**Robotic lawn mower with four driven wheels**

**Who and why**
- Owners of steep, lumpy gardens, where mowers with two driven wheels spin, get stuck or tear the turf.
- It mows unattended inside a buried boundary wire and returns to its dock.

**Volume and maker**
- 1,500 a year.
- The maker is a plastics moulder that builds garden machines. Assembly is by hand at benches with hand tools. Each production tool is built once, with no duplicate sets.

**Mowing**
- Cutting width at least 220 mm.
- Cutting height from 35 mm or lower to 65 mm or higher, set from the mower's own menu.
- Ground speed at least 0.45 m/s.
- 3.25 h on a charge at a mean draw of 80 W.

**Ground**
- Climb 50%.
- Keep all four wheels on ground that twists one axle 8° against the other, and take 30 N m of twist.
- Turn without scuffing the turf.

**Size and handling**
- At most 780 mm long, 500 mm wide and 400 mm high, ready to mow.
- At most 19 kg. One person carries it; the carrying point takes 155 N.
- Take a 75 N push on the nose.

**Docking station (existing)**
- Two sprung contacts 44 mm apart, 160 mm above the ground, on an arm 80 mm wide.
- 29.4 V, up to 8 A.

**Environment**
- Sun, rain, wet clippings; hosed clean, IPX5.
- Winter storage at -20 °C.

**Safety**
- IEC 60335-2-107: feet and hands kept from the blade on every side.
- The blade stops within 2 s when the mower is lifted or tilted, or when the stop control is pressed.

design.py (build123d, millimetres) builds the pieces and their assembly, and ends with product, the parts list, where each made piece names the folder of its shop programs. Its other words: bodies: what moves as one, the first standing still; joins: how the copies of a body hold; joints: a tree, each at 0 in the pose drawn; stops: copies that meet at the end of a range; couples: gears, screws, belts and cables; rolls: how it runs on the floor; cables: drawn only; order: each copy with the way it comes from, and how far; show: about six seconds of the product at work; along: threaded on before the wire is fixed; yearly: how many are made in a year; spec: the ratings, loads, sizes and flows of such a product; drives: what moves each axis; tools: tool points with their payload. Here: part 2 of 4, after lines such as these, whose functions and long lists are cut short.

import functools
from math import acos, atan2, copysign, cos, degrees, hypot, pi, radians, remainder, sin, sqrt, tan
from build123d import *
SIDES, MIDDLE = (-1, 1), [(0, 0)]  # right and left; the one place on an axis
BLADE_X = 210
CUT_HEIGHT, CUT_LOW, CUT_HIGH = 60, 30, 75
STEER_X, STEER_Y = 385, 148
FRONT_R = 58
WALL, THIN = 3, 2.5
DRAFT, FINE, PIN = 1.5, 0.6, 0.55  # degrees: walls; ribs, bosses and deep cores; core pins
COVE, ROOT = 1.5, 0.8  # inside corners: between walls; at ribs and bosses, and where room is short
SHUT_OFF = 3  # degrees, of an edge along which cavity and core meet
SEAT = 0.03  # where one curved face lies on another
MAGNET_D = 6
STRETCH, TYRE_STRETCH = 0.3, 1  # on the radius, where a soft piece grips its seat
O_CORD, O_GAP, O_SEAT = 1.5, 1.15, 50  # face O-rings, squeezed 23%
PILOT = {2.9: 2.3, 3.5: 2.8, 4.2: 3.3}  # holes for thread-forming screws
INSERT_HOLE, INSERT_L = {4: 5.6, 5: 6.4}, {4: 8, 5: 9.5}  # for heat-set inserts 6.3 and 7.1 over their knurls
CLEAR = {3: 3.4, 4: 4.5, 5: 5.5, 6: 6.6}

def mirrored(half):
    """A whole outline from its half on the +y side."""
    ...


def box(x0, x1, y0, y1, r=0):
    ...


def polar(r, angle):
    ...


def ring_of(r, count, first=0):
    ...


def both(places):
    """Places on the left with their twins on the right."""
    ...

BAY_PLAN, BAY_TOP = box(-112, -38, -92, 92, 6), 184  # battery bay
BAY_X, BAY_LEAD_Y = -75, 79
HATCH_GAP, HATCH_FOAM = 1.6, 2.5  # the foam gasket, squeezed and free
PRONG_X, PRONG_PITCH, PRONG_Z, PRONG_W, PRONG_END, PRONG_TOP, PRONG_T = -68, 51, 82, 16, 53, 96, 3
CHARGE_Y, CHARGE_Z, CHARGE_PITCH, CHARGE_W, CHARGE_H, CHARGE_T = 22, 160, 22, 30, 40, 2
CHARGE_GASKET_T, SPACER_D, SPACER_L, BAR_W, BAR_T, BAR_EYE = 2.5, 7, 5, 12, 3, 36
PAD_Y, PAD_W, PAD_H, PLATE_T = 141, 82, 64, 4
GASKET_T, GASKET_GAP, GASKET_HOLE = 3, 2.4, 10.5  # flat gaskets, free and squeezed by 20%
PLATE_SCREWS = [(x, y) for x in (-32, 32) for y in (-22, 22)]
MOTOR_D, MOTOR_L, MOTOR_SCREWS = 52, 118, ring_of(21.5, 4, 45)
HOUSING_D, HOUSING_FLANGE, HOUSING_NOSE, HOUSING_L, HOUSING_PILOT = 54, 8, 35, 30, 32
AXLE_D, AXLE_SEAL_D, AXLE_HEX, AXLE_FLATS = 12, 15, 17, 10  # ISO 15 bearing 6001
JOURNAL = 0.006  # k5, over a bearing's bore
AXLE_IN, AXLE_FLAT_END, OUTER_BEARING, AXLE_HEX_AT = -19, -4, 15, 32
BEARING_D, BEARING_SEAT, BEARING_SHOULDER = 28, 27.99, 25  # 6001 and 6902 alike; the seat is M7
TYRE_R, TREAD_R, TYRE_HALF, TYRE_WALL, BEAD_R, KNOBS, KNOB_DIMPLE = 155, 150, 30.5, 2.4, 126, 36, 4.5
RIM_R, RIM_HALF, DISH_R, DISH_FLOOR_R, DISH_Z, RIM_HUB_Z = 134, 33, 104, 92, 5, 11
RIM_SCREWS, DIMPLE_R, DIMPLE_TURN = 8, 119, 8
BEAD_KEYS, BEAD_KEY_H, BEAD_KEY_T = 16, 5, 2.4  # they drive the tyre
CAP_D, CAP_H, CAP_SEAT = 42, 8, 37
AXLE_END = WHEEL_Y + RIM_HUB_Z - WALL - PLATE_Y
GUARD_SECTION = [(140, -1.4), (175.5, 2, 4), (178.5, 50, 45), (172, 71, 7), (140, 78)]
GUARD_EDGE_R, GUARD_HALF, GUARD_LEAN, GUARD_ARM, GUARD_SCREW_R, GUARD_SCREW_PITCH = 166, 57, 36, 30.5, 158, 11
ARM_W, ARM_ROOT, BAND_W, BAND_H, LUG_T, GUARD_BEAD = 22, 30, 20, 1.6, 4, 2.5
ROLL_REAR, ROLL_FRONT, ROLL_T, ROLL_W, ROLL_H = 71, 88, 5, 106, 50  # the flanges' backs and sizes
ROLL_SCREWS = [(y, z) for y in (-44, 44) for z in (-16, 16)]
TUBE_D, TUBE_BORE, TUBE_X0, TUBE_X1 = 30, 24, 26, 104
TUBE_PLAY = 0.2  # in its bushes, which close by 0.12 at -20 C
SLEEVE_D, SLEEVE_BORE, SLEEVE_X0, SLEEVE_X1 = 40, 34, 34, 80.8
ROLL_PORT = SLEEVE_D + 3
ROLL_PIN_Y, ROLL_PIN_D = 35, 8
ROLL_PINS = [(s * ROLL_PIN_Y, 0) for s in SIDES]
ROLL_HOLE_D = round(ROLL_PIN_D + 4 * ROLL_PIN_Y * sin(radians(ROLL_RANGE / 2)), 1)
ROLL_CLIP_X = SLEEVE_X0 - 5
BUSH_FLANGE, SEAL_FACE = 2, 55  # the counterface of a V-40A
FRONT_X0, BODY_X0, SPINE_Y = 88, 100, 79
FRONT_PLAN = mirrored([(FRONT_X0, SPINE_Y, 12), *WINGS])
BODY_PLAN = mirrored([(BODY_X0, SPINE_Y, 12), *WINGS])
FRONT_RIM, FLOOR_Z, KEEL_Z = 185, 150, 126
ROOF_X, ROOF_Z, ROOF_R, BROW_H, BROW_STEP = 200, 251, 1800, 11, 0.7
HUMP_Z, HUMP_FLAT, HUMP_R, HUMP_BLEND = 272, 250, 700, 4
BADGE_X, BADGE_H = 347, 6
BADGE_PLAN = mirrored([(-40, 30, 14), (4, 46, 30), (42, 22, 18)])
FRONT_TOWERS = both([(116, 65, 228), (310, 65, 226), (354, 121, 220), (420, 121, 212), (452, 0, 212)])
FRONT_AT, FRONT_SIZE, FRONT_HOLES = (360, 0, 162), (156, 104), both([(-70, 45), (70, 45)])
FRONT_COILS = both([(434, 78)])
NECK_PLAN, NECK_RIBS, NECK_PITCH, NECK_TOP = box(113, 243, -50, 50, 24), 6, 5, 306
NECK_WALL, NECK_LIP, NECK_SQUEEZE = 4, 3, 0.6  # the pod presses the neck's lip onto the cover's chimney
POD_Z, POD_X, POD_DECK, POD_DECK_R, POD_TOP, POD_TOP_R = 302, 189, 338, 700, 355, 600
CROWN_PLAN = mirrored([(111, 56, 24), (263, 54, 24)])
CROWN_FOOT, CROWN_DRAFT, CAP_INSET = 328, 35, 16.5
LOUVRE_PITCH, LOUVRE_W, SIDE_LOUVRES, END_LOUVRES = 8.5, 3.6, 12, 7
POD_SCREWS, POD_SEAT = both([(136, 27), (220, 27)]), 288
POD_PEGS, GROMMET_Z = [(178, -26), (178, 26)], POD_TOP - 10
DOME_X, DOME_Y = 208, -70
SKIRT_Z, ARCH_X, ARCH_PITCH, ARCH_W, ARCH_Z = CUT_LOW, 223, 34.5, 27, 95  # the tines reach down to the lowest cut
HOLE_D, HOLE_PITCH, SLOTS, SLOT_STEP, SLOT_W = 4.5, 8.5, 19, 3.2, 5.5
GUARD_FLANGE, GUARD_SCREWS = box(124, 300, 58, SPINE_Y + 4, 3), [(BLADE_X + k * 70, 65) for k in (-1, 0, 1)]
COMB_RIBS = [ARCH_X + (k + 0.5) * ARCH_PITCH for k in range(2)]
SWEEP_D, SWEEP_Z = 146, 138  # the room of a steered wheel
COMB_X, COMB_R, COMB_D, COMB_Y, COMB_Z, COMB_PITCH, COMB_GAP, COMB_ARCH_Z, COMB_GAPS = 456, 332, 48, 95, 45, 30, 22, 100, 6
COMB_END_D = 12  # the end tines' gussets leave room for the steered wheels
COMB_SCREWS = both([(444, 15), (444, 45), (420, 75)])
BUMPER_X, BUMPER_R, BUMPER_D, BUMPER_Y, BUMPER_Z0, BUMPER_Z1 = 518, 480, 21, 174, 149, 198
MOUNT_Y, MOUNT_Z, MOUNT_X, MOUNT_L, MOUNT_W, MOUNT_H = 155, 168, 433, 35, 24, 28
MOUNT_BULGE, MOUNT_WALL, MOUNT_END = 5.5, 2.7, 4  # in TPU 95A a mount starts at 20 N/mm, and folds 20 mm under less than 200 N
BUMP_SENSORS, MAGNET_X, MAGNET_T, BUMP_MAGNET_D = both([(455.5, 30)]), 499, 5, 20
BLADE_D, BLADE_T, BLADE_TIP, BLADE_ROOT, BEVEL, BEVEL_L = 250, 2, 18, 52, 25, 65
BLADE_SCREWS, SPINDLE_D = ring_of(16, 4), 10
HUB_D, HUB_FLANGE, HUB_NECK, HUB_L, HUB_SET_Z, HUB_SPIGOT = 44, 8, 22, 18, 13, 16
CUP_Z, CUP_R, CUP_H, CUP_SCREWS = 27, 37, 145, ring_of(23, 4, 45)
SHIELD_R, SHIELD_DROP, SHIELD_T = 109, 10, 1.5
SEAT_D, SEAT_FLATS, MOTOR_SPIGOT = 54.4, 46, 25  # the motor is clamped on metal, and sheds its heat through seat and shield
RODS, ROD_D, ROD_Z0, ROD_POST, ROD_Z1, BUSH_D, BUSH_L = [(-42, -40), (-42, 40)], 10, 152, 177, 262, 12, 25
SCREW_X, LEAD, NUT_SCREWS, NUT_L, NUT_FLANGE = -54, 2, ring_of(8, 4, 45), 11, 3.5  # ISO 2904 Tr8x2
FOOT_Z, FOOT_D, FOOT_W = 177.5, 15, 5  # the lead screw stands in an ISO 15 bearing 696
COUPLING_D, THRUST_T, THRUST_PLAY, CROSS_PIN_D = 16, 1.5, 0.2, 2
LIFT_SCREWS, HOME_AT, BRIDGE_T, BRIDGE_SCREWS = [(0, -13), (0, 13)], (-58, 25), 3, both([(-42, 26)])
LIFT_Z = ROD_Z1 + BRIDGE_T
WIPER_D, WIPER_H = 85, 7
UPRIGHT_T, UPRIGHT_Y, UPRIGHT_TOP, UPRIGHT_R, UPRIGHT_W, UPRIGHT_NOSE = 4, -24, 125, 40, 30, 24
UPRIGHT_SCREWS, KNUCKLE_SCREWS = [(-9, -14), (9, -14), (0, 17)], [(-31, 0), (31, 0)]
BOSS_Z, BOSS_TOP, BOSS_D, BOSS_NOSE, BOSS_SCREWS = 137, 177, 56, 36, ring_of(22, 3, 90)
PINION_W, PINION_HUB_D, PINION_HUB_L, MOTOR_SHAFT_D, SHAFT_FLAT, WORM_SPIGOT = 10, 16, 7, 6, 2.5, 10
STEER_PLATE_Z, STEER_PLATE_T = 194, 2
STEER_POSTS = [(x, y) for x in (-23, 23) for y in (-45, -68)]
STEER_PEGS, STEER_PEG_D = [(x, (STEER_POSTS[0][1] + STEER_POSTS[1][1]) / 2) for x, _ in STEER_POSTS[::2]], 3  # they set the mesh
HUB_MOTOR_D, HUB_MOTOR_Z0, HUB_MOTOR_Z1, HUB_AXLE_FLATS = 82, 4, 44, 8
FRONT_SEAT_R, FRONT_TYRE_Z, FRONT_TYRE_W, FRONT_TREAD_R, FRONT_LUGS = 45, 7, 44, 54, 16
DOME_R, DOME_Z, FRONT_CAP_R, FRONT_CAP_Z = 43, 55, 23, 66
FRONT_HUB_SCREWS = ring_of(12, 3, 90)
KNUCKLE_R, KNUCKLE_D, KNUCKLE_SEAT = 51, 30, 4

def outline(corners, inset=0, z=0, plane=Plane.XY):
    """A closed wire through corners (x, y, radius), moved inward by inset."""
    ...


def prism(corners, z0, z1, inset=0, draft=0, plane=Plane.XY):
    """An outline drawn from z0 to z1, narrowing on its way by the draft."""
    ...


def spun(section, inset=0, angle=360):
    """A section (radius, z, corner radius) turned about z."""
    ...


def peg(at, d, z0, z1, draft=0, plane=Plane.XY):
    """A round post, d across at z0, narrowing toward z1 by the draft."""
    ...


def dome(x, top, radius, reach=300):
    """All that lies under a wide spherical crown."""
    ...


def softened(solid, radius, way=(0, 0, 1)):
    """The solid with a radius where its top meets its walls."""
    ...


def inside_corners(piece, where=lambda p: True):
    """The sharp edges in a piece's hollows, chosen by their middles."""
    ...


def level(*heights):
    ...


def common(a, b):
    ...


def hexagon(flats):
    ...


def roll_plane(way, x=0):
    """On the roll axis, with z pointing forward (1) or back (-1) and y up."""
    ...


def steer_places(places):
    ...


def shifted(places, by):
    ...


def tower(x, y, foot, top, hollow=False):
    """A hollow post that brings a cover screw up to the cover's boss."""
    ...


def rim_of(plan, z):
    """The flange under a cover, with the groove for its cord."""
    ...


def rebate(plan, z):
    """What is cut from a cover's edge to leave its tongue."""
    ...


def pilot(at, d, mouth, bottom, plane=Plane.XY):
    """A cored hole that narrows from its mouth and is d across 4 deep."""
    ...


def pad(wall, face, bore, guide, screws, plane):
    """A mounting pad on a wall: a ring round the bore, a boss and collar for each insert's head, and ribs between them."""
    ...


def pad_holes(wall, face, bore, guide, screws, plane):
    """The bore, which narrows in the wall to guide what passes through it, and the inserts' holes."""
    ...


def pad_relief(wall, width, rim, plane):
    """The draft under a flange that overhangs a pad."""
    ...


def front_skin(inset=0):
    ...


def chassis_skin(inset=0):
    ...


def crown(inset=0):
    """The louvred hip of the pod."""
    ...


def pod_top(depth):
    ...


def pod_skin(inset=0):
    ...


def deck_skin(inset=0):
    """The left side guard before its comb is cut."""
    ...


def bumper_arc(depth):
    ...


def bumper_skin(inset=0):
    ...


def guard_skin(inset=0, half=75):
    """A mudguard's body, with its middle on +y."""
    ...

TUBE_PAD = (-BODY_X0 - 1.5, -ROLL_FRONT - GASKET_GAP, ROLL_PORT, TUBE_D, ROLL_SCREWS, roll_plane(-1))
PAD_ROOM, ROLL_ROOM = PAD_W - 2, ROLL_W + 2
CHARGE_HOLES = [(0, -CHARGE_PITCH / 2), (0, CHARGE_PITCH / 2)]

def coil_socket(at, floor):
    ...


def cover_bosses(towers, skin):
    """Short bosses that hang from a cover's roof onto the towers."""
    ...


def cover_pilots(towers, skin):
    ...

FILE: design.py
def make_mudguard():
    width = GUARD_SECTION[-2][1]
    tip = [(-60, -10), (-42, -10), (-42, 0, 6), (-12, 3.5, 25), (2, 42, 30), (-14, width + 1, 24), (-42, width + 4), (-42, 90), (60, 90), (60, -20), (-60, -20)]
    seat = max(y for _, y in guard_holes(90))
    wedge = prism([(100, 0), (190, 0), *[(y, LUG_T + (y - seat) * tan(radians(PIN))) for y in (190, 100)]], -150, 150, plane=Plane.YZ)
    with BuildPart() as guard:
        add(guard_skin(0, GUARD_HALF + 2))
        for side in SIDES:
            x, w = side * 172 * sin(radians(GUARD_ARM)), BAND_W / 2 * cos(radians(GUARD_ARM))
            band = prism([(x - w, 0), (x + w, 0), (x + w, 62, 7), (x - w, 62, 7)], -100, -190, plane=Plane.XZ)
            add(common(band, spun([(GUARD_EDGE_R - 1, 0), (GUARD_EDGE_R - 1, 68), (173.5, 72), (178.5 + BAND_H, 50, 45), (175.5 + BAND_H, 0, 2)], angle=180)))
        bead = [(GUARD_EDGE_R - 1, width), (GUARD_EDGE_R - 1, width + 2.2), (GUARD_EDGE_R + GUARD_BEAD, width + 1.6, 1), (GUARD_EDGE_R + GUARD_BEAD + 0.6, width - 1)]
        add(spun(bead, angle=2 * GUARD_HALF).rotate(Axis.Z, 90 - GUARD_HALF))
        add([guard_skin(THIN), peg((0, 0), 2 * GUARD_EDGE_R, -5, 90)], mode=Mode.SUBTRACT)
        for side in SIDES:
            end = Plane((0, 0, 0), x_dir=(*polar(1, -side * GUARD_HALF), 0), z_dir=(*polar(-1, 90 - side * GUARD_HALF), 0))
            add(prism([(side * p[0], *p[1:]) for p in tip[2:-2]] + [(side * 60, -10), (side * -42, -10)], -140, -190, plane=end), mode=Mode.SUBTRACT)
        for side in SIDES:
            x = side * (GUARD_SCREW_R + 6) * sin(radians(GUARD_ARM))
            lug = common(prism([(x - 15, 180), (x - 14, 110), (x + 14, 110), (x + 15, 180)], 0, 2 * LUG_T), wedge)
            add(common(lug, spun([(GUARD_SCREW_R - 7, -1), (GUARD_SCREW_R - 7, 6), (173, 6), (173, -1)], angle=180)))
        add([peg(p, CLEAR[4], -1, LUG_T + 1) for p in guard_holes(90)], mode=Mode.SUBTRACT)
    return guard.part


def guard_holes(middle):
    step = degrees(GUARD_SCREW_PITCH / 2 / GUARD_SCREW_R)
    return [polar(GUARD_SCREW_R, middle + a * GUARD_ARM + b * step) for a in SIDES for b in SIDES]


# ---- Rear wheel

TYRE_SECTION = [(110, -TYRE_HALF), (TREAD_R - 2, -TYRE_HALF, 8), (TREAD_R + 0.4, 0, 120), (TREAD_R - 2, TYRE_HALF, 8), (110, TYRE_HALF)]


def bead_keys(z0, z1, draft=0):
    key = prism(box(BEAD_R - 2, BEAD_R + BEAD_KEY_H, -BEAD_KEY_T / 2, BEAD_KEY_T / 2), z0, z1, 0, draft)
    return [key.rotate(Axis.Z, 360 * (k + 0.5) / BEAD_KEYS) for k in range(BEAD_KEYS)]


def make_rear_tyre():
    step = 360 / KNOBS
    knob = [(-5, -3.5), (0, -6), (5, -3.5), (5, 3.5), (0, 6), (-5, 3.5)]
    shoulder = [(137, TYRE_HALF - 1), (138, TYRE_HALF + 1), (TYRE_R - 4, RIM_HALF - 0.5, 4), (TYRE_R - 2.5, 23), (TREAD_R - 2.8, 22), (TREAD_R - 5, TYRE_HALF - 3.2)]
    with BuildPart() as tyre:
        add(spun(TYRE_SECTION))
        add([spun([(RIM_R + 0.8, s * (TYRE_HALF - 1)), (RIM_R + 1, s * (TYRE_HALF + 0.7)), (RIM_R + 2, s * (TYRE_HALF + 0.7)), (RIM_R + 2.2, s * (TYRE_HALF - 1))]) for s in SIDES])  # sidewall ribs
        add([spun(TYRE_SECTION, TYRE_WALL), peg((0, 0), 2 * (BEAD_R - TYRE_STRETCH), -40, 40), *bead_keys(-40, 40)], mode=Mode.SUBTRACT)
        row = [(prism(knob, TREAD_R - 2, top, -0.8, 10, Plane.YZ) - peg((0, 0), KNOB_DIMPLE, top, top - 1.2, 20, Plane.YZ)).translate((0, 0, z)).rotate(Axis.Z, turn)
               for z, top, turn in ((0, TYRE_R, 0), (-14, TYRE_R - 0.8, step / 2), (14, TYRE_R - 0.8, step / 2))]
        row += [prism([(p[0], s * p[1], *p[2:]) for p in shoulder], -4.5, 4.5, plane=Plane.XZ) - peg((TREAD_R - 5, 0), KNOB_DIMPLE, s * RIM_HALF, s * (TYRE_HALF + 0.3), 10) for s in SIDES]
        add([lug.rotate(Axis.Z, k * step) for k in range(KNOBS) for lug in row])
    return tyre.part


DISH = [(0, RIM_HUB_Z), (26, RIM_HUB_Z, 60), (DISH_FLOOR_R + 2, DISH_Z, 8), (DISH_R, RIM_HALF, 3), (RIM_R, RIM_HALF, 1.5), (RIM_R, TYRE_HALF)]
DISH_BACK = [(DISH_R + 2.2, TYRE_HALF, 1), (DISH_FLOOR_R + 4, DISH_Z - WALL, 10), (26, RIM_HUB_Z - WALL, 60), (0, RIM_HUB_Z - WALL)]
HUB_FOOT = -14


def rim_barrel():
    return spun([(BEAD_R, TYRE_HALF + 1), (BEAD_R, TYRE_HALF - 3), (BEAD_R - 0.5, 0), (BEAD_R - 2.7, 0), (BEAD_R - 3.1, TYRE_HALF + 1)])


def at_rim_rib(p):
    """The ribs stand half way between the screws."""
    return abs(remainder(degrees(atan2(p.Y, p.X)), 360 / RIM_SCREWS)) > 14 and AXLE_HEX < hypot(p.X, p.Y) < BEAD_R - 1


def make_outer_rim():
    screws = ring_of(DIMPLE_R, RIM_SCREWS)
    web = spun([(10, RIM_HUB_Z - 2), (10, HUB_FOOT + 5), (30, HUB_FOOT + 5), (BEAD_R - 2, 1), (BEAD_R - 2, TYRE_HALF + 1), (DISH_R + 1, TYRE_HALF + 1), (DISH_FLOOR_R + 3, DISH_Z - 1.5, 9), (26, RIM_HUB_Z - 2)])
    with BuildPart() as rim:
        add([spun(DISH + DISH_BACK), rim_barrel()])
        fillet(inside_corners(rim.part), COVE)
        add(bead_keys(TYRE_HALF + 1, TYRE_HALF - 12, FINE))
        # Hub, ribs and screw bosses behind the dish
        add([prism(hexagon(AXLE_HEX + 7), RIM_HUB_Z - 1, HUB_FOOT, 0, FINE), *[peg(p, 8.4, 0, TYRE_HALF + 1, -FINE) for p in screws]])
        add([prism(box(DIMPLE_R, BEAD_R - 1.6, -3.5, 3.5), 0, TYRE_HALF + 1, 0, -FINE).rotate(Axis.Z, 360 * k / RIM_SCREWS) for k in range(RIM_SCREWS)])
        rib = common(prism(box(0, 130, -1.3, 1.3), RIM_HALF, HUB_FOOT, 0, FINE), web)
        add([rib.rotate(Axis.Z, 360 * (k + 0.5) / RIM_SCREWS) for k in range(RIM_SCREWS)])
        fillet(inside_corners(rim.part, at_rim_rib), ROOT)
        add(spun([(CAP_SEAT / 2, RIM_HUB_Z - 1), (CAP_SEAT / 2, RIM_HUB_Z + 2.5), (CAP_SEAT / 2 - 0.5, RIM_HUB_Z + 3), (CAP_SEAT / 2 - 2, RIM_HUB_Z + 3), (CAP_SEAT / 2 - 2.2, RIM_HUB_Z - 1)]))
        add([prism(hexagon(AXLE_HEX + 0.1), RIM_HUB_Z - WALL, HUB_FOOT - 1, 0, -FINE), peg((0, 0), CLEAR[6], 0, 20), *[pilot(p, PILOT[4.2] + 0.1, 0, TYRE_HALF - 1) for p in screws]], mode=Mode.SUBTRACT)
        add([peg(p, 8, RIM_HALF + 1, RIM_HALF - 1, 10) for p in screws], mode=Mode.SUBTRACT)  # dimples
    return rim.part


def make_inner_rim():
    """Its z points toward the body."""
    screws = ring_of(DIMPLE_R, RIM_SCREWS)
    with BuildPart() as rim:
        add([spun([(31, TYRE_HALF - 6), (33, TYRE_HALF - 6), (33.3, TYRE_HALF), (RIM_R, TYRE_HALF), (RIM_R, RIM_HALF, 1.5), (30.7, RIM_HALF, 1.5)]), rim_barrel()])
        fillet(inside_corners(rim.part), COVE)
        add(bead_keys(TYRE_HALF + 1, TYRE_HALF - 12, FINE))
        add([peg(p, 12.4, 0, TYRE_HALF + 1, -FINE) for p in screws])
        add([prism(box(32, BEAD_R - 2, -1, 1), TYRE_HALF + 1, TYRE_HALF - 6, 0, 1).rotate(Axis.Z, 360 * (k + 0.5) / RIM_SCREWS) for k in range(RIM_SCREWS)])
        fillet(inside_corners(rim.part, at_rim_rib), ROOT)
        add([peg(p, 8.5, WALL, RIM_HALF + 1, -FINE) for p in screws], mode=Mode.SUBTRACT)
        add([peg(p, CLEAR[4], -1, WALL + 1) for p in screws], mode=Mode.SUBTRACT)
    return rim.part


def make_hub_cap():
    r = CAP_D / 2
    with BuildPart() as cap:
        with BuildSketch(Plane.XZ):
            add(Face(outline([(r, 0), (r - 0.3, CAP_H - 0.6, 2), (8, CAP_H, 30), (0, CAP_H), (0, CAP_H - 2), (CAP_SEAT / 2 - 2 * STRETCH, CAP_H - 2.4, 1), (CAP_SEAT / 2 - STRETCH, 3), (CAP_SEAT / 2 - STRETCH, 0)])))
        revolve(axis=Axis.Z)
    return cap.part


# ---- Front body

def mount_plane(side):
    return Plane((0, side * MOUNT_Y, MOUNT_Z), x_dir=(0, 1, 0), z_dir=(1, 0, 0))


def make_front_chassis():
    floor, keel, w, h = FLOOR_Z + WALL, KEEL_Z + WALL, MOUNT_W / 2, MOUNT_H / 2
    rods, board, posts, foot = shifted(RODS, (BLADE_X, 0)), shifted(FRONT_HOLES, FRONT_AT), steer_places(STEER_POSTS), (BLADE_X + SCREW_X, 0)
    with BuildPart() as chassis:
        add([chassis_skin(), rim_of(FRONT_PLAN, FRONT_RIM)])
        fillet(inside_corners(chassis.part, level(FLOOR_Z, FRONT_RIM - WALL)), COVE)
        add([pad_relief(TUBE_PAD[0] + 0.5, ROLL_ROOM, FRONT_RIM, roll_plane(-1)), peg((0, 0), SEAL_FACE + 0.8, -ROLL_FRONT - 0.4, -ROLL_FRONT + 5, -1, roll_plane(-1))], mode=Mode.SUBTRACT)
        add(pad(*TUBE_PAD))
        fillet(inside_corners(chassis.part, lambda p: BODY_X0 < p.X < BODY_X0 + 4 and abs(p.Y) > ROLL_PORT / 2 and FLOOR_Z + 0.1 < p.Z < FRONT_RIM - 5), ROOT)
        for side in SIDES:
            add(prism([(-w - 0.5, FRONT_RIM - MOUNT_Z - 1), (-w, -h, 2), (w, -h, 2), (w + 0.5, FRONT_RIM - MOUNT_Z - 1)], MOUNT_X - 24, MOUNT_X, plane=mount_plane(side)))
            pocket = prism(box(2 - w, w - 2, 2 - h, h - 2, 2), MOUNT_X + 1, MOUNT_X - 22, 0, FINE, mount_plane(side))
            add(pocket.cut(peg((0, 0), 2 * INSERT_HOLE[5], MOUNT_X + 2, MOUNT_X - 24, -FINE, mount_plane(side)), prism(BODY_PLAN, 140, 190, 0.5)).solids(), mode=Mode.SUBTRACT)
            add(pilot((0, 0), INSERT_HOLE[5], MOUNT_X, MOUNT_X - INSERT_L[5] - 1, mount_plane(side)), mode=Mode.SUBTRACT)
        add(chassis_skin(WALL), mode=Mode.SUBTRACT)
        add(pad_holes(*TUBE_PAD), mode=Mode.SUBTRACT)
        # Towers, posts and seats inside
        add([tower(x, y, FLOOR_Z, top) for x, y, top in FRONT_TOWERS])
        add([*[peg(p, 8.4, STEER_PLATE_Z, floor - 1, -FINE) for p in posts], *[peg(p, 6.4, FRONT_AT[2], floor - 1, -1) for p in board],
             *[peg(p, 8.4, floor + 13, floor - 1, -1) for p in both(GUARD_SCREWS) + COMB_SCREWS], *[peg(p, 15, ROD_POST, keel - 1, -1) for p in rods], *[coil_socket(p, floor) for p in FRONT_COILS + BUMP_SENSORS],
             peg((BLADE_X, 0), WIPER_D + 5, keel + WIPER_H, keel - 1, -1), peg(foot, FOOT_D + 5, FOOT_Z + FOOT_W + 0.5, keel - 1, -FINE)])
        for x, y in steer_places(STEER_PEGS):
            add([prism(box(x - 0.9, x + 0.9, y - 8.5, y + 8.5), STEER_PLATE_Z - 1, floor - 1, 0, -FINE), peg((x, y), STEER_PEG_D + 0.4, STEER_PLATE_Z - 0.5, floor - 1, -FINE),
                 peg((x, y), STEER_PEG_D - 0.06, STEER_PLATE_Z - 0.5, STEER_PLATE_Z + STEER_PLATE_T + 0.4)])
        fillet(inside_corners(chassis.part, lambda p: level(keel)(p) or level(floor)(p) and p.X < COMB_SCREWS[-1][0] - 5), ROOT)
        add([tower(x, y, FLOOR_Z, top, hollow=True) for x, y, top in FRONT_TOWERS], mode=Mode.SUBTRACT)
        add([*[peg(p, ROD_D + 0.05, ROD_Z0, ROD_POST + 1, -PIN) for p in rods], *[peg(p, 10, ROD_Z0 - WALL, KEEL_Z - 1, -1) for p in rods],
             pilot((BLADE_X, 0), WIPER_D + 0.15, keel + WIPER_H, keel)], mode=Mode.SUBTRACT)
        add([peg(foot, FOOT_D + 0.05, FOOT_Z, FOOT_Z + FOOT_W + 1, -PIN), peg(foot, FOOT_D - 2.5, FOOT_Z - 2, FOOT_Z, -1), peg(foot, FOOT_D, FOOT_Z - 2 - WALL, KEEL_Z - 1, -FINE)], mode=Mode.SUBTRACT)
        add([*[peg(p, CLEAR[4], p[2] - 5, p[2] + 1) for p in FRONT_TOWERS], *[pilot(p, PILOT[3.5], STEER_PLATE_Z, STEER_PLATE_Z - 13) for p in posts], *[pilot(p, 4, FLOOR_Z, STEER_PLATE_Z - 15) for p in posts],
             *[pilot(p, PILOT[2.9], FRONT_AT[2], FRONT_AT[2] - 9.5) for p in board], *[pilot(p, PILOT[4.2], FLOOR_Z, floor + 11) for p in both(GUARD_SCREWS) + COMB_SCREWS],
             peg((BLADE_X, 0), 2 * CUP_R + 2.2, KEEL_Z - 1, keel + 1),
             *[peg(p, BOSS_NOSE + 0.1, FLOOR_Z - 1, floor + 1) for p in steer_places([(0, 0)])], *[peg(p, CLEAR[4], FLOOR_Z - 1, floor + 1) for p in steer_places(BOSS_SCREWS)]], mode=Mode.SUBTRACT)
    return chassis.part

def make_front_cover():
    chimney, ties = NECK_TOP - NECK_LIP, shifted(BRIDGE_SCREWS, (BLADE_X, 0))
    with BuildPart() as cover:
        add(front_skin())
        # Chimney inside the neck and bosses for the pod
        add(prism(NECK_PLAN, HUMP_Z - 1, chimney, NECK_WALL, FINE) - prism(NECK_PLAN, HUMP_Z - 2, chimney + 1, NECK_WALL + 2.8, -FINE))
        add([peg(p, 8.4, POD_SEAT, HUMP_Z - 1, -1) for p in POD_SCREWS])
        fillet(inside_corners(cover.part, level(HUMP_Z)), ROOT)
        add([front_skin(WALL), rebate(FRONT_PLAN, FRONT_RIM)], mode=Mode.SUBTRACT)
        add([prism(box(BLADE_X + SCREW_X - 19, 232, -19, 19, 10), HUMP_Z - 5, HUMP_Z + 1), *[pilot(p, PILOT[4.2], POD_SEAT, HUMP_Z - 1) for p in POD_SCREWS]], mode=Mode.SUBTRACT)
        # Bosses for the towers, and two that hold the top of the cutter's guide
        add([*cover_bosses(FRONT_TOWERS, dome(ROOF_X, ROOF_Z - 1.5, ROOF_R)), *[peg(p, 9.5, LIFT_Z, HUMP_Z - 1, -1) for p in ties]])
        add([*cover_pilots(FRONT_TOWERS, dome(ROOF_X, ROOF_Z - THIN, ROOF_R)), *[pilot(p, CLEAR[4] + 0.3, LIFT_Z, HUMP_Z) for p in ties]], mode=Mode.SUBTRACT)
    return cover.part


def under_badge(lift):
    return Solid.make_cylinder(HUMP_R + lift, 140, Plane((0, -70, -HUMP_R), x_dir=(0, 0, -1), z_dir=(0, 1, 0)))


def make_badge():
    with BuildPart() as badge:
        add(softened(common(prism(BADGE_PLAN, -2, BADGE_H, 0, 1), under_badge(BADGE_H - 2)), 2.5))
        add(common(prism(BADGE_PLAN, 1, BADGE_H + 1, 5, 40), under_badge(BADGE_H)))
        add([under_badge(SEAT), common(prism(BADGE_PLAN, -2, BADGE_H, 6, 40), under_badge(BADGE_H - THIN))], mode=Mode.SUBTRACT)
    return badge.part


def make_neck():
    with BuildPart() as neck:
        add(prism(NECK_PLAN, HUMP_Z, NECK_TOP, NECK_WALL - 2))
        ribs = [prism(NECK_PLAN, z, z + 3) for z in (HUMP_Z + 0.5 + k * NECK_PITCH for k in range(NECK_RIBS))]
        add([rib.fillet(1.2, [e for e in rib.edges() if e.bounding_box().size.Z < 1]) for rib in ribs])
        add([prism(NECK_PLAN, HUMP_Z - 1, NECK_TOP - NECK_LIP, NECK_WALL + 2 * STRETCH), prism(NECK_PLAN, HUMP_Z, NECK_TOP + 1, 2 * NECK_WALL)], mode=Mode.SUBTRACT)
    return neck.part


def make_pod():
    middle = (CROWN_PLAN[0][0] + CROWN_PLAN[1][0]) / 2
    slots = [prism(box(x - LOUVRE_W / 2, x + LOUVRE_W / 2, -70, 70), 320, 360) for x in (middle + (k - (SIDE_LOUVRES - 1) / 2) * LOUVRE_PITCH for k in range(SIDE_LOUVRES))]
    slots += [prism(box(100, 280, y - LOUVRE_W / 2, y + LOUVRE_W / 2), 320, 360) for y in ((k - (END_LOUVRES - 1) / 2) * LOUVRE_PITCH for k in range(END_LOUVRES))]
    for x, y, r in CROWN_PLAN:
        way = degrees(atan2(copysign(1, y), x - middle and copysign(1, x - middle)))
        slots += [prism(box(4, 40, -1.5, 1.5), 320, 360).rotate(Axis.Z, way + turn).translate((x - copysign(r, x - middle), y - copysign(r, y), 0)) for turn in (-18, 18)]
    facing = prism(CROWN_PLAN, 320, 360, -5).cut(prism(CROWN_PLAN, 319, 361, 12.4, 1), crown(1.1), dome(POD_X, POD_DECK + 1.5, POD_DECK_R, 130))
    with BuildPart() as pod:
        add(pod_skin())
        add([piece for slot in slots for piece in (slot & facing).solids()], mode=Mode.SUBTRACT)
        add(pod_skin(WALL), mode=Mode.SUBTRACT)
        # Rib that presses the neck, screw towers and sockets for the cap
        rib = prism(NECK_PLAN, NECK_TOP - NECK_SQUEEZE, 350, NECK_WALL + 0.4, -FINE) - prism(NECK_PLAN, NECK_TOP - 2, 351, NECK_WALL + 2.4, FINE)
        add([common(rib, pod_skin(2)), *[common(peg(p, 13, POD_SEAT, 360, -FINE), pod_top(THIN + 1)) for p in POD_SCREWS], *[common(peg(p, 11.5, GROMMET_Z - 2, 360, -1), pod_top(THIN + 1)) for p in POD_PEGS]])
        fillet(inside_corners(pod.part, prism(NECK_PLAN, NECK_TOP, POD_TOP - THIN - WALL + 0.1, NECK_WALL + 2).is_inside), ROOT)
        add([*[peg(p, 8.6, POD_SEAT + WALL, 360, -FINE) for p in POD_SCREWS], *[peg(p, 8 - 2 * STRETCH, GROMMET_Z, 360, -FINE) for p in POD_PEGS]], mode=Mode.SUBTRACT)
        add([peg(p, CLEAR[4], POD_SEAT - 1, POD_SEAT + 5) for p in POD_SCREWS], mode=Mode.SUBTRACT)
    return pod.part


def make_pod_cap():
    with BuildPart() as cap:
        add(softened(common(prism(CROWN_PLAN, 340, 360, CAP_INSET, 1), pod_top(0)), 1.2))
        add(pod_top(THIN - SEAT), mode=Mode.SUBTRACT)
        add([peg(p, 4, POD_TOP - 9, POD_TOP - 2, -FINE) for p in POD_PEGS])
    return cap.part


def comb_cuts():
    """What is cut from the skirt from below: the arches, the open inner side, and room for the steered wheel."""
    arch = [(-ARCH_W / 2 - 1, SKIRT_Z - 5), (-ARCH_W / 2 + 0.5, ARCH_Z, 12), (ARCH_W / 2 - 0.5, ARCH_Z, 12), (ARCH_W / 2 + 1, SKIRT_Z - 5)]
    arches = [prism(arch, -175, -230, plane=Plane.XZ).translate((ARCH_X + k * ARCH_PITCH, 0, 0)) for k in range(3)]
    inner = prism([(20, FLOOR_Z - WALL), (143, FLOOR_Z - WALL, 12), (170, SKIRT_Z - 5), (20, SKIRT_Z - 5)], 50, 400, plane=Plane.YZ)
    return [*arches, inner, peg((STEER_X, STEER_Y), SWEEP_D + 6.1, SKIRT_Z - 5, SWEEP_Z, SHUT_OFF)]


def deck_holes():
    grid = [(DOME_X + (i + j % 2 / 2) * HOLE_PITCH, 91 + j * HOLE_PITCH * 0.85) for i in range(-16, 16) for j in range(13)]
    on_dome = [(x, y) for x, y in grid if hypot(x - DOME_X, y - DOME_Y) < 182 and x < 292]
    on_deck = [(x, y) for x, y in grid if 177 - (x - 205) * 0.45 < y < 180 and x < 322 - max(0, y - 160) * 0.4]
    return [(x, y) for x, y in on_dome + on_deck if y < 175 or all(abs(x - rib) > HOLE_D for rib in COMB_RIBS)]


@functools.cache
def make_left_guard():
    foot = prism([(170, 163, 2), (175.5, 189, 10), (ARCH_X - ARCH_W / 2 - 1.5, 191, 1), (ARCH_X - ARCH_W / 2 - 1.5, 180), (182, 163)], SKIRT_Z, SKIRT_Z + 6, 0, 3)
    with BuildPart() as guard:
        add([deck_skin(), foot])
        add(deck_skin(WALL), mode=Mode.SUBTRACT)
        fillet(inside_corners(guard.part, lambda p: p.Z > SWEEP_Z and p.Y > 100 and p.X < 330), COVE)
        add(comb_cuts(), mode=Mode.SUBTRACT)
        rib = prism([(186, SKIRT_Z + 1), (195, SKIRT_Z + 1), (195, 160), (179, 160), (180, ARCH_Z)], 200, 300, plane=Plane.YZ)
        add([prism(GUARD_FLANGE, FLOOR_Z - WALL, FLOOR_Z), *[common(common(rib, prism(box(x - 2, x + 2, 170, 200), 161, SKIRT_Z, 0, FINE)), deck_skin(WALL / 2)) for x in COMB_RIBS]])
        fillet(inside_corners(guard.part, level(FLOOR_Z)), ROOT)
        slot = prism(box(185, 198.5, -SLOT_W / 2, SLOT_W / 2, 2), 155, 195, 0.2, -FINE)
        slots = [slot.rotate(Axis.Z, 90 + (k - SLOTS // 2) * SLOT_STEP).translate((DOME_X, DOME_Y, 0)) for k in range(SLOTS)]
        add([*slots, *[peg(p, HOLE_D, 135, 195) for p in deck_holes()], *[peg(p, CLEAR[4], FLOOR_Z - 4, FLOOR_Z + 1) for p in GUARD_SCREWS]], mode=Mode.SUBTRACT)
    return guard.part


def make_right_guard():
    return mirror(make_left_guard(), Plane.XZ)


def comb_arc(section):
    """A section (depth behind the front comb's face, z), drawn along the comb."""
    return spun([(COMB_R - p[0], *p[1:]) for p in section], angle=60).rotate(Axis.Z, -30).translate((COMB_X - COMB_R, 0, 0))


COMB_UNDER, COMB_LEAN = FLOOR_Z - WALL, (FLOOR_Z - COMB_Z) * tan(radians(SHUT_OFF))


def front_comb_cuts():
    """What is cut from the front comb from below: the arches and the ends."""
    w, low = COMB_GAP / 2, COMB_Z - 5
    arch = prism([(-w - 1, low), (0.5 - w, COMB_ARCH_Z, 10), (w - 0.5, COMB_ARCH_Z, 10), (w + 1, low)], COMB_X - 30, COMB_X + 10, plane=Plane.YZ)
    ends = [prism([(s * (COMB_Y - 1.5), low), (s * COMB_Y, COMB_UNDER), (s * 200, COMB_UNDER), (s * 200, low)], 300, 500, plane=Plane.YZ) for s in SIDES]
    return [*[arch.translate((0, (k - (COMB_GAPS - 1) / 2) * COMB_PITCH, 0)) for k in range(COMB_GAPS)], *ends]


def make_front_comb():
    gusset = lambda depth: comb_arc([(1.5, COMB_UNDER + 1), (1.5 - COMB_LEAN, COMB_Z), (8, COMB_Z), (depth, COMB_UNDER + 1)])
    depths = [COMB_END_D, *[COMB_D - 3] * (COMB_GAPS - 1), COMB_END_D]
    with BuildPart() as comb:
        add(comb_arc([(0, FLOOR_Z), (-COMB_LEAN, COMB_Z), (WALL - COMB_LEAN, COMB_Z), (WALL, COMB_UNDER, COVE), (COMB_D, COMB_UNDER), (COMB_D, FLOOR_Z)]))
        add(prism(box(300, 500, -COMB_Y, COMB_Y), 0, 200), mode=Mode.INTERSECT)
        web = prism(box(300, 500, -1.7, 1.7), FLOOR_Z, COMB_Z - 1, 0, PIN)
        add([common(gusset(depth), web.translate((0, (k - COMB_GAPS / 2) * COMB_PITCH, 0))) for k, depth in enumerate(depths)])
        fillet(inside_corners(comb.part), ROOT)
        add([*front_comb_cuts(), *[peg(p, CLEAR[4], COMB_UNDER - 1, FLOOR_Z + 1) for p in COMB_SCREWS]], mode=Mode.SUBTRACT)
    return comb.part


BUMPER_SEAT = MOUNT_X + MOUNT_L


def mount_outline(shorter=0):
    w, middle = MOUNT_W / 2, MOUNT_L / 2
    half = [(w, shorter, 1), (w, middle - 10.5, 3), (w + MOUNT_BULGE, middle - 4.5, 4), (w + MOUNT_BULGE, middle + 4.5, 4), (w, middle + 10.5, 3), (w, MOUNT_L - shorter, 1)]
    return half + [(-x, z, r) for x, z, r in reversed(half)]


def make_bumper_mount():
    """A loop whose sides fold outward; z runs from the chassis to the bumper."""
    with BuildPart() as mount:
        add([prism(mount_outline(), 0, s * MOUNT_H / 2, 0, FINE, Plane.XZ) for s in SIDES])
        add([prism(mount_outline(MOUNT_END - MOUNT_WALL), 0, s * MOUNT_H, MOUNT_WALL, -FINE, Plane.XZ) for s in SIDES], mode=Mode.SUBTRACT)
        Hole(CLEAR[5] / 2)
    return mount.part


def make_bumper():
    w, h = MOUNT_W / 2, MOUNT_H / 2
    with BuildPart() as bumper:
        add(bumper_skin())
        add([bumper_skin(WALL), bumper_arc(BUMPER_D)], mode=Mode.SUBTRACT)
        ribs = [prism(box(y - 1, y + 1, BUMPER_Z0 - 3, BUMPER_Z1 + 3), BUMPER_X, BUMPER_X - 45, 0, FINE, Plane.YZ) for y in range(-120, 121, 60)]
        add([common(rib, bumper_skin(1.5)) - bumper_arc(BUMPER_D - 4) for rib in ribs])
        shelves = [prism(box(-BUMPER_Y - 3, BUMPER_Y + 3, z - 1.2, z + 1.2), BUMPER_X, BUMPER_X - 60, 0, PIN, Plane.YZ) for z in (BUMPER_Z0 + k * (BUMPER_Z1 - BUMPER_Z0) / 3 for k in (1, 2))]
        add([common(shelf, bumper_skin(1.5)) - bumper_arc(BUMPER_D - 5) for shelf in shelves])
        for side in SIDES:
            plane = mount_plane(side)
            socket = prism(box(-w, w, -h, h, 2), BUMPER_SEAT, BUMPER_X, 0, -FINE, plane)
            add(common(socket, bumper_arc(1.5)))
            add(prism(box(-w, w, -h, h, 3), BUMPER_SEAT + WALL, BUMPER_X, 2.2, -FINE, plane), mode=Mode.SUBTRACT)
            add(peg((0, 0), CLEAR[5], BUMPER_SEAT - 1, BUMPER_SEAT + 5, 0, plane), mode=Mode.SUBTRACT)
            at = (side * BUMP_SENSORS[1][1], MOUNT_Z)  # post for a sensor magnet
            add(common(peg(at, 8.4, MAGNET_X, BUMPER_X, -FINE, Plane.YZ), bumper_arc(1.5)))
            add(pilot(at, PILOT[4.2], MAGNET_X, BUMPER_X - 4.5, Plane.YZ), mode=Mode.SUBTRACT)
    return bumper.part


# ---- Front wheel

def make_front_tyre():
    half, step = FRONT_TYRE_W / 2, 360 / FRONT_LUGS
    shoulder = [(FRONT_TREAD_R - 4, half - 1), (FRONT_TREAD_R - 3, half + 0.6), (FRONT_R - 0.8, half - 0.5, 1.5), (FRONT_R - 0.2, 10), (FRONT_TREAD_R - 2, 9)]
    with BuildPart() as tyre:
        add(spun([(FRONT_SEAT_R - TYRE_STRETCH, -half), (FRONT_TREAD_R, -half, 4), (FRONT_TREAD_R, half, 4), (FRONT_SEAT_R - TYRE_STRETCH, half)]))
        row = [prism([(p[0], s * p[1], *p[2:]) for p in shoulder], -4.5, 4.5, plane=Plane.XZ).rotate(Axis.Z, step / 2) for s in SIDES]
        row.append(prism(hexagon(10), FRONT_TREAD_R - 1, FRONT_R, 0, 10, Plane.YZ))
        add([lug.rotate(Axis.Z, k * step) for k in range(FRONT_LUGS) for lug in row])
    return tyre.part


CAP_FLOOR = FRONT_CAP_Z - 6


def make_front_hub():
    lip, step = FRONT_TYRE_Z - THIN, FRONT_TYRE_Z + FRONT_TYRE_W
    bore = HUB_MOTOR_D / 2 + 0.2
    with BuildPart() as hub:
        add(spun([(bore + 0.8, lip), (FRONT_SEAT_R + 3, lip), (FRONT_SEAT_R + 3, FRONT_TYRE_Z), (FRONT_SEAT_R + 0.3, FRONT_TYRE_Z, ROOT), (FRONT_SEAT_R - 0.2, step + 0.5, 0.5), (DOME_R, step + 0.5, ROOT),
                  (DOME_R - 0.3, DOME_Z + 1.5, 2), (33, FRONT_CAP_Z - 4, 25), (FRONT_CAP_R + 0.4, FRONT_CAP_Z - 1.5), (FRONT_CAP_R - STRETCH, FRONT_CAP_Z - 3), (FRONT_CAP_R - STRETCH, CAP_FLOOR, ROOT), (0, CAP_FLOOR), (0, CAP_FLOOR - THIN),
                  (FRONT_CAP_R + 2.2, CAP_FLOOR - THIN), (FRONT_CAP_R + 2.5, FRONT_CAP_Z - 4.8, ROOT), (32, FRONT_CAP_Z - 6.5, 22), (DOME_R - 2.8, DOME_Z - 0.3, COVE), (DOME_R - 2.5, step - 2), (bore + 0.3, step - 2, ROOT)]))
        ridge = prism(box(FRONT_SEAT_R - 1, FRONT_SEAT_R + 0.8, -1, 1), FRONT_TYRE_Z - 1, step - 5, 0, FINE)
        add([ridge.rotate(Axis.Z, 360 * (k + 0.5) / FRONT_LUGS) for k in range(FRONT_LUGS)])  # they bite into the tyre
        add([peg(p, 12, HUB_MOTOR_Z1, CAP_FLOOR - 1, -1) for p in FRONT_HUB_SCREWS])
        fillet(inside_corners(hub.part, level(CAP_FLOOR - THIN)), ROOT)
        add([peg(p, 8, HUB_MOTOR_Z1 + WALL, CAP_FLOOR + 1, -1) for p in FRONT_HUB_SCREWS], mode=Mode.SUBTRACT)
        add([peg(p, CLEAR[4], HUB_MOTOR_Z1 - 1, CAP_FLOOR) for p in FRONT_HUB_SCREWS], mode=Mode.SUBTRACT)
    return hub.part


def make_front_cap():
    r, h = FRONT_CAP_R, FRONT_CAP_Z - CAP_FLOOR
    with BuildPart() as cap:
        with BuildSketch(Plane.XZ):
            add(Face(outline([(r, 0), (r, 2.5), (r - 0.2, h - 1.2, 1), (9, h, 40), (0, h), (0, h - 2), (9, h - 2, 40), (r - 2, h - 3), (r - 1.8, 0)])))
        revolve(axis=Axis.Z)
    return cap.part


@functools.cache
def knuckle_skin(inset=0):
    """The cover on the inner side of an upright: a dome with a duct up to the kingpin; z points inward."""
    low = -bool(inset)
    shell = spun([(0, low), (KNUCKLE_R - inset, low), (KNUCKLE_R - 1 - inset, KNUCKLE_D - 7 - inset, 10 - inset), (20, KNUCKLE_D - inset, 30), (0, KNUCKLE_D - inset)])
    duct = softened(prism(box(-UPRIGHT_W / 2, UPRIGHT_W / 2, 0, UPRIGHT_TOP - FRONT_R + 9, 5), low, 17 - inset, inset, DRAFT), 4 - inset)
    return (shell + duct).solids()[0]


def make_knuckle_cover():
    with BuildPart() as cover:
        add(knuckle_skin())
        add(knuckle_skin(THIN), mode=Mode.SUBTRACT)
        add([common(peg(p, 12.5, 0, KNUCKLE_D, -1), knuckle_skin(1)) for p in KNUCKLE_SCREWS])
        add([peg(p, 8.2, KNUCKLE_SEAT, KNUCKLE_D + 1, -1) for p in KNUCKLE_SCREWS], mode=Mode.SUBTRACT)
        add([peg(p, CLEAR[4], -1, KNUCKLE_SEAT + 1) for p in KNUCKLE_SCREWS], mode=Mode.SUBTRACT)
    return cover.part


# ---- Made pieces under the covers

COARSE = {3: 0.5, 4: 0.7, 5: 0.8, 6: 1}


def tapped(at, d, z, depth, plane=Plane.XY):
    """A blind tapped hole from z, with the drilled depth and point beyond it; a negative depth goes down."""
    way, core, full = copysign(1, depth), (d - COARSE[d]) / 2, abs(depth) + 3 * COARSE[d]
    section = [(0, 0), (d / 2, 0), (d / 2, abs(depth)), (core, abs(depth)), (core, full), (0, full + 0.6 * core)]
    return plane.from_local_coords(spun([(r, z + way * h) for r, h in section]).translate((*at, 0)))


def turned(section):
    """A piece turned about z from its section (radius, z)."""
    with BuildPart() as piece:
        with BuildSketch(Plane.XZ):
            add(Face(outline(section)))
        revolve(axis=Axis.Z)
    return piece.part


def chamfered(section, size=0.4):
    """The section with its corners broken; (radius, z, size) sets one corner's own."""
    out = []
    for before, corner, after in zip(section[-1:] + section, section, section[1:] + section[:1]):
        cut, tip = corner[2] if len(corner) > 2 else size * bool(corner[0]), Vector(*corner[:2])
        out += [tuple(round(v, 3) for v in tip + (Vector(*other[:2]) - tip).normalized() * cut)[:2] for other in (before, after)] if cut else [corner[:2]]
    return out


def make_motor_plate():
    with BuildPart() as plate:
        with BuildSketch() as flat:
            RectangleRounded(PAD_W, PAD_H, 5)
            for side in SIDES:
                arm = outline(mirrored([(0, ARM_ROOT / 2), (GUARD_EDGE_R - 1.5, ARM_W / 2, 2)]))
                add(Face(arm).rotate(Axis.Z, 90 + GUARD_LEAN + side * GUARD_ARM))
            Circle((HOUSING_PILOT + 0.2) / 2, mode=Mode.SUBTRACT)
            for places, d in ((PLATE_SCREWS, CLEAR[5]), (MOTOR_SCREWS, CLEAR[4]), (guard_holes(90 + GUARD_LEAN), 4)):
                with Locations(*places):
                    Circle(d / 2, mode=Mode.SUBTRACT)
        extrude(amount=PLATE_T)
    return plate.part


# The inserts' collars and heads stand through the gaskets: plates and flanges clamp on the heads
MOTOR_GASKET = [([(0, 0)], MOTOR_D + 1.5), (PLATE_SCREWS, GASKET_HOLE)]
ROLL_GASKET = [([(0, 0)], ROLL_PORT), (ROLL_SCREWS, GASKET_HOLE)]


def flat_piece(width, height, thick, punches, corner=5):
    with BuildPart() as piece:
        with BuildSketch():
            RectangleRounded(width, height, corner)
            for places, d in punches:
                with Locations(*places):
                    Circle(d / 2, mode=Mode.SUBTRACT)
        extrude(amount=thick)
    return piece.part


def make_motor_gasket():
    return flat_piece(PAD_W, PAD_H, GASKET_T, MOTOR_GASKET)


def make_roll_gasket():
    return flat_piece(ROLL_W, ROLL_H, GASKET_T, ROLL_GASKET)


HOUSING_SECTION = chamfered([(BEARING_SEAT / 2, 0.2 - PLATE_T), (HOUSING_PILOT / 2, 0.2 - PLATE_T), (HOUSING_PILOT / 2, 0, 0), (O_SEAT / 2, 0, 0.2), (O_SEAT / 2, O_GAP, 0), (HOUSING_D / 2, O_GAP, 0.2),
                             (HOUSING_D / 2, HOUSING_FLANGE), (HOUSING_NOSE / 2, HOUSING_FLANGE, 0),
                             (HOUSING_NOSE / 2, HOUSING_L), (BEARING_SEAT / 2, HOUSING_L), (BEARING_SEAT / 2, OUTER_BEARING, 0), (BEARING_SHOULDER / 2, OUTER_BEARING), (BEARING_SHOULDER / 2, 8), (BEARING_SEAT / 2, 8, 0)], 0.5)


def make_axle_housing():
    with BuildPart() as housing:
        add(turned(HOUSING_SECTION))
        with Locations(*MOTOR_SCREWS):
            Hole(CLEAR[4] / 2)
    return housing.part


HEX_R = AXLE_HEX / sqrt(3)
AXLE_SECTION = chamfered([(0, AXLE_IN), ((AXLE_D + JOURNAL) / 2, AXLE_IN), ((AXLE_D + JOURNAL) / 2, OUTER_BEARING + 8, 0), (AXLE_SEAL_D / 2, OUTER_BEARING + 8), (AXLE_SEAL_D / 2, AXLE_HEX_AT, 0),
                          (HEX_R + 0.2, AXLE_HEX_AT, 1.5), (HEX_R + 0.2, AXLE_END, 1.5), (0, AXLE_END)], 0.5)
AXLE_GROOVE, AXLE_TAP = (11.5, -1.1, 0), 16  # DIN 471 12


def groove(d, z0, z1):
    return spun(box(d / 2, d / 2 + 5, z0, z1))


def make_axle():
    with BuildPart() as axle:
        with BuildSketch(Plane.XY.offset(AXLE_IN)):
            RegularPolygon(HEX_R, 6)
        extrude(amount=AXLE_END - AXLE_IN)
        add(turned(AXLE_SECTION), mode=Mode.INTERSECT)
        add([groove(*AXLE_GROOVE), tapped((0, 0), 6, AXLE_END, -AXLE_TAP)], mode=Mode.SUBTRACT)
        add([prism(box(-8, 8, s * AXLE_FLATS / 2, s * 8), AXLE_IN, AXLE_FLAT_END) for s in SIDES], mode=Mode.SUBTRACT)
    return axle.part


def make_prong():
    with BuildPart() as prong:
        with BuildSketch():
            add(Face(outline(box(-PRONG_W / 2, PRONG_W / 2, PRONG_END - PRONG_Z, PRONG_TOP - PRONG_Z, 2))))
            Circle(CLEAR[5] / 2, mode=Mode.SUBTRACT)
        extrude(amount=PRONG_T)
    return prong.part


# Plate, spacers and bar are clamped metal on metal; the wall and the gasket only lie between them
def make_charging_plate():
    return flat_piece(CHARGE_W, CHARGE_H, CHARGE_T, [(CHARGE_HOLES, CLEAR[4])], 3)


def make_charging_gasket():
    return flat_piece(CHARGE_W, CHARGE_H, CHARGE_GASKET_T, [(CHARGE_HOLES, SPACER_D + 0.2)], 3)


def make_contact_bar():
    with BuildPart() as bar:
        with BuildSketch():
            add(Face(outline(box(-BAR_W / 2, BAR_W / 2, -(CHARGE_PITCH + BAR_W) / 2, BAR_EYE + BAR_W / 2, 3))))
            with Locations(*CHARGE_HOLES):
                Circle(2, mode=Mode.SUBTRACT)
            with Locations((0, BAR_EYE)):  # the lead is soldered in
                Circle(1.5, mode=Mode.SUBTRACT)
        extrude(amount=BAR_T)
    return bar.part


HATCH_GASKET = [[(x + copysign(grow, x - BAY_X), y + copysign(grow, y), r + grow) for x, y, r in BAY_PLAN] for grow in (5.3, 0.5)]
FOAM_PLAN, FOAM_T = box(-15, 15, -40, 40, 5), 6


def make_hatch_gasket():
    with BuildPart() as gasket:
        with BuildSketch():
            add(Face(outline(HATCH_GASKET[0])))
            add(Face(outline(HATCH_GASKET[1])), mode=Mode.SUBTRACT)
        extrude(amount=HATCH_FOAM)
    return gasket.part


def make_battery_pad():
    with BuildPart() as pad:
        with BuildSketch():
            add(Face(outline(FOAM_PLAN)))
        extrude(amount=FOAM_T)
    return pad.part


def roll_flange(bore, stop, face=0):
    with BuildPart() as flange:
        with BuildSketch():
            RectangleRounded(ROLL_W, ROLL_H, 5)
            if face:
                Circle(face / 2)
            Circle(bore / 2, mode=Mode.SUBTRACT)
            for places, d in ((ROLL_SCREWS, CLEAR[5]), (ROLL_PINS, stop)):
                with Locations(*places):
                    Circle(d / 2, mode=Mode.SUBTRACT)
        extrude(amount=ROLL_T)
    return flange.part


def make_sleeve_flange():
    return roll_flange(SLEEVE_D + 0.2, ROLL_HOLE_D)


def make_tube_flange():
    return roll_flange(TUBE_D - TUBE_PLAY + 0.2, ROLL_PIN_D + 0.2, SEAL_FACE)


SLEEVE_SECTION = chamfered(box(SLEEVE_BORE / 2, SLEEVE_D / 2, 0, SLEEVE_X1 - SLEEVE_X0, 0.5))
TUBE_SECTION = chamfered(box(TUBE_BORE / 2, (TUBE_D - TUBE_PLAY) / 2, 0, TUBE_X1 - TUBE_X0, 0.6))
TUBE_GROOVE = (28.6, ROLL_CLIP_X - TUBE_X0 - 0.1, ROLL_CLIP_X - TUBE_X0 + 1.5)  # DIN 471 30


def make_roll_sleeve():
    return turned(SLEEVE_SECTION)


def make_roll_tube():
    with BuildPart() as tube:
        add(turned(TUBE_SECTION))
        add(groove(*TUBE_GROOVE), mode=Mode.SUBTRACT)
    return tube.part


# Cutting unit

CUP_TOP, CUP_O_RING = CUP_Z + CUP_H, 58
CUP_SHELF = mirrored([(-10, 36), (RODS[1][0] + 2, 52, 8), (SCREW_X - 4, 46, 8), (SCREW_X - 13, 14, 12)])


def cup_body(inset=0):
    return peg((0, 0), 2 * (CUP_R - inset), CUP_Z + inset, CUP_TOP + bool(inset), -0.5)


def make_motor_cup(reamed=True):
    nut = shifted(NUT_SCREWS, (SCREW_X, 0))
    with BuildPart() as cup:
        add([cup_body(), prism(CUP_SHELF, CUP_TOP, CUP_TOP - WALL, 0, 1), *[peg(p, 16.5, CUP_TOP - BUSH_L, CUP_TOP - 1, -FINE) for p in RODS], *[peg(p, 6.4, CUP_TOP - NUT_L, CUP_TOP - 1, -1) for p in nut]])
        fillet(inside_corners(cup.part, level(CUP_TOP - WALL)), ROOT)
        add([prism(box(CUP_R - 1, hypot(*p) - 6.5, -1.4, 1.4), CUP_TOP - 1, CUP_TOP - BUSH_L, 0, FINE).rotate(Axis.Z, degrees(atan2(p[1], p[0]))) for p in RODS])
        fillet(inside_corners(cup.part, lambda p: p.Z < CUP_TOP - 1 and abs(p.Y) > 20 and p.X < -20), ROOT)
        add([cup_body(WALL), *[peg(p, BUSH_D, CUP_TOP - BUSH_L, CUP_TOP) if reamed else pilot(p, BUSH_D - 0.5, CUP_TOP - BUSH_L, CUP_TOP) for p in RODS], peg((SCREW_X, 0), 10.3, CUP_TOP - NUT_L - 1, CUP_TOP), *[pilot(p, PILOT[2.9], CUP_TOP - NUT_L, CUP_TOP) for p in nut],
             peg(HOME_AT, MAGNET_D + 0.1, CUP_TOP - 2, CUP_TOP), flatted(SEAT_D + 0.4, SEAT_FLATS + 0.4, CUP_Z - 1, CUP_Z + 5)], mode=Mode.SUBTRACT)
        add(spun(box(CUP_O_RING / 2, CUP_O_RING / 2 + 2, CUP_Z + WALL - O_GAP, CUP_Z + WALL + 1)), mode=Mode.SUBTRACT)
    return cup.part


def make_motor_seat():
    with BuildPart() as seat:
        with BuildSketch():
            Circle(SEAT_D / 2)
            Rectangle(SEAT_D + 2, SEAT_FLATS, mode=Mode.INTERSECT)
            Circle((MOTOR_SPIGOT + 0.2) / 2, mode=Mode.SUBTRACT)
            with Locations(*CUP_SCREWS):
                Circle(CLEAR[5] / 2, mode=Mode.SUBTRACT)
        extrude(amount=WALL)
    return seat.part


SHIELD_Z, SHIELD_BORE, SHIELD_PORT = CUP_Z - SHIELD_T, MOTOR_SPIGOT + 0.5, 10
SHIELD_PORTS = shifted(both(GUARD_SCREWS), (-BLADE_X, 0))  # a driver reaches the guards' screws through these


def shield_line():
    """The shield's underside, from the axis outward."""
    return FilletPolyline((0, SHIELD_Z), (CUP_R + 8, SHIELD_Z), (SHIELD_R - 7, SHIELD_Z - 3.5), (SHIELD_R - 1, SHIELD_Z - SHIELD_DROP), radius=7)


def make_blade_shield():
    with BuildPart() as shield:
        with BuildSketch(Plane.XZ):
            with BuildLine():
                shield_line()
                offset(amount=SHIELD_T, side=Side.LEFT)
            make_face()
        revolve(axis=Axis.Z)
        for places, d in ((MIDDLE, SHIELD_BORE), (CUP_SCREWS, CLEAR[5]), (SHIELD_PORTS, SHIELD_PORT)):
            with Locations(*places):
                Hole(d / 2)
    return shield.part


HUB_SECTION = chamfered([(SPINDLE_D / 2, -BLADE_T), ((HUB_SPIGOT - 0.04) / 2, -BLADE_T), ((HUB_SPIGOT - 0.04) / 2, 0, 0), (HUB_D / 2, 0), (HUB_D / 2, HUB_FLANGE), (HUB_NECK / 2, HUB_FLANGE, 0),
                         (HUB_NECK / 2, HUB_L), (SPINDLE_D / 2, HUB_L)], 0.5)


def make_blade_hub():
    with BuildPart() as hub:
        add(turned(HUB_SECTION))
        with Locations(*BLADE_SCREWS):
            Hole(2.5)
        add(peg((0, HUB_SET_Z), 5, 0, HUB_NECK, 0, Plane.YZ), mode=Mode.SUBTRACT)
    return hub.part


BLADE_REACH = sqrt((BLADE_D / 2) ** 2 - (BLADE_TIP / 2) ** 2)
BLADE_LAND = 0.3


def blade_edge():
    """The leading edge of the point on +x, outward to just past its tip. The blade turns clockwise seen from above."""
    tip = Vector(BLADE_REACH, -BLADE_TIP / 2)
    way = (tip - Vector(*polar(BLADE_ROOT, -45))).normalized()
    return tip - way * BEVEL_L, tip + way * 5


def make_blade(ground=True):
    point = [(BLADE_REACH, -BLADE_TIP / 2, 0), (BLADE_REACH, BLADE_TIP / 2, 0), (*polar(BLADE_ROOT, 45), 14)]
    with BuildPart() as blade:
        with BuildSketch():
            add(Face(outline([(*tuple(Vector(x, y).rotate(Axis.Z, 90 * k))[:2], r) for k in range(4) for x, y, r in point])))
            Circle(HUB_SPIGOT / 2, mode=Mode.SUBTRACT)
            with Locations(*BLADE_SCREWS):
                Circle(CLEAR[5] / 2, mode=Mode.SUBTRACT)
        extrude(amount=BLADE_T)
        if ground:
            start, end = blade_edge()
            way = (end - start).normalized()
            wedge = prism([(-1, BLADE_LAND - tan(radians(BEVEL))), (6, BLADE_LAND + 6 * tan(radians(BEVEL))), (-1, 5)], 0, (end - start).length, plane=Plane(start, x_dir=(-way.Y, way.X, 0), z_dir=way))
            add([wedge.rotate(Axis.Z, 90 * k) for k in range(4)], mode=Mode.SUBTRACT)
    return blade.part


ROD_SECTION, ROD_TAP = chamfered([(0, 0), ((ROD_D - 0.04) / 2, 0), ((ROD_D - 0.04) / 2, ROD_Z1 - ROD_Z0), (0, ROD_Z1 - ROD_Z0)], 0.5), 10

def make_guide_rod():
    with BuildPart() as rod:
        add(turned(ROD_SECTION))
        add(tapped((0, 0), 5, ROD_Z1 - ROD_Z0, -ROD_TAP), mode=Mode.SUBTRACT)
    return rod.part


def make_lift_bridge():
    with BuildPart() as bridge:
        with BuildSketch():
            add(Face(outline(mirrored([(RODS[1][0] + 8, 48, 4), (RODS[1][0] - 9, 48, 6), (SCREW_X - 17, 20, 10)]))))
            for places, d in ((RODS, CLEAR[5]), (shifted(LIFT_SCREWS, (SCREW_X, 0)), CLEAR[3]), ([(SCREW_X, 0)], 12.2), (BRIDGE_SCREWS, 4)):
                with Locations(*places):
                    Circle(d / 2, mode=Mode.SUBTRACT)
        extrude(amount=BRIDGE_T)
    return bridge.part


# The cutter's weight goes down the lead screw into its foot bearing, and a push from below through the thrust washer into the bridge: the gearmotor carries torque only
COUPLING_Z, COUPLING_TOP = CUT_HIGH + CUP_TOP, ROD_Z1 - THRUST_PLAY - THRUST_T
CROSS_PIN_Z, LEAD_SET_Z, LIFT_SHAFT_L = COUPLING_Z + 3, COUPLING_TOP - 3.5, 12
COUPLING_SECTION = chamfered(box(MOTOR_SHAFT_D / 2, COUPLING_D / 2, COUPLING_Z, COUPLING_TOP, 0.3))


def make_lift_coupling():
    with BuildPart() as coupling:
        add(turned(COUPLING_SECTION))
        add([peg((0, LEAD_SET_Z), 3, 0, -COUPLING_D, 0, Plane.XZ), peg((0, CROSS_PIN_Z), CROSS_PIN_D, -COUPLING_D, COUPLING_D, 0, Plane.YZ)], mode=Mode.SUBTRACT)
    return coupling.part


# Steering

BEND_R = UPRIGHT_T
BEND_Z, BEND_Y = UPRIGHT_TOP - UPRIGHT_T - BEND_R, UPRIGHT_Y + BEND_R


def flatted(d, flats, z0, z1, sides=SIDES, draft=0):
    """A round with flats across y."""
    return peg((0, 0), d, z0, z1, draft).cut(*[prism(box(-d, d, s * flats / 2, s * d), z0, z1, 0, -draft) for s in sides]).solids()[0]
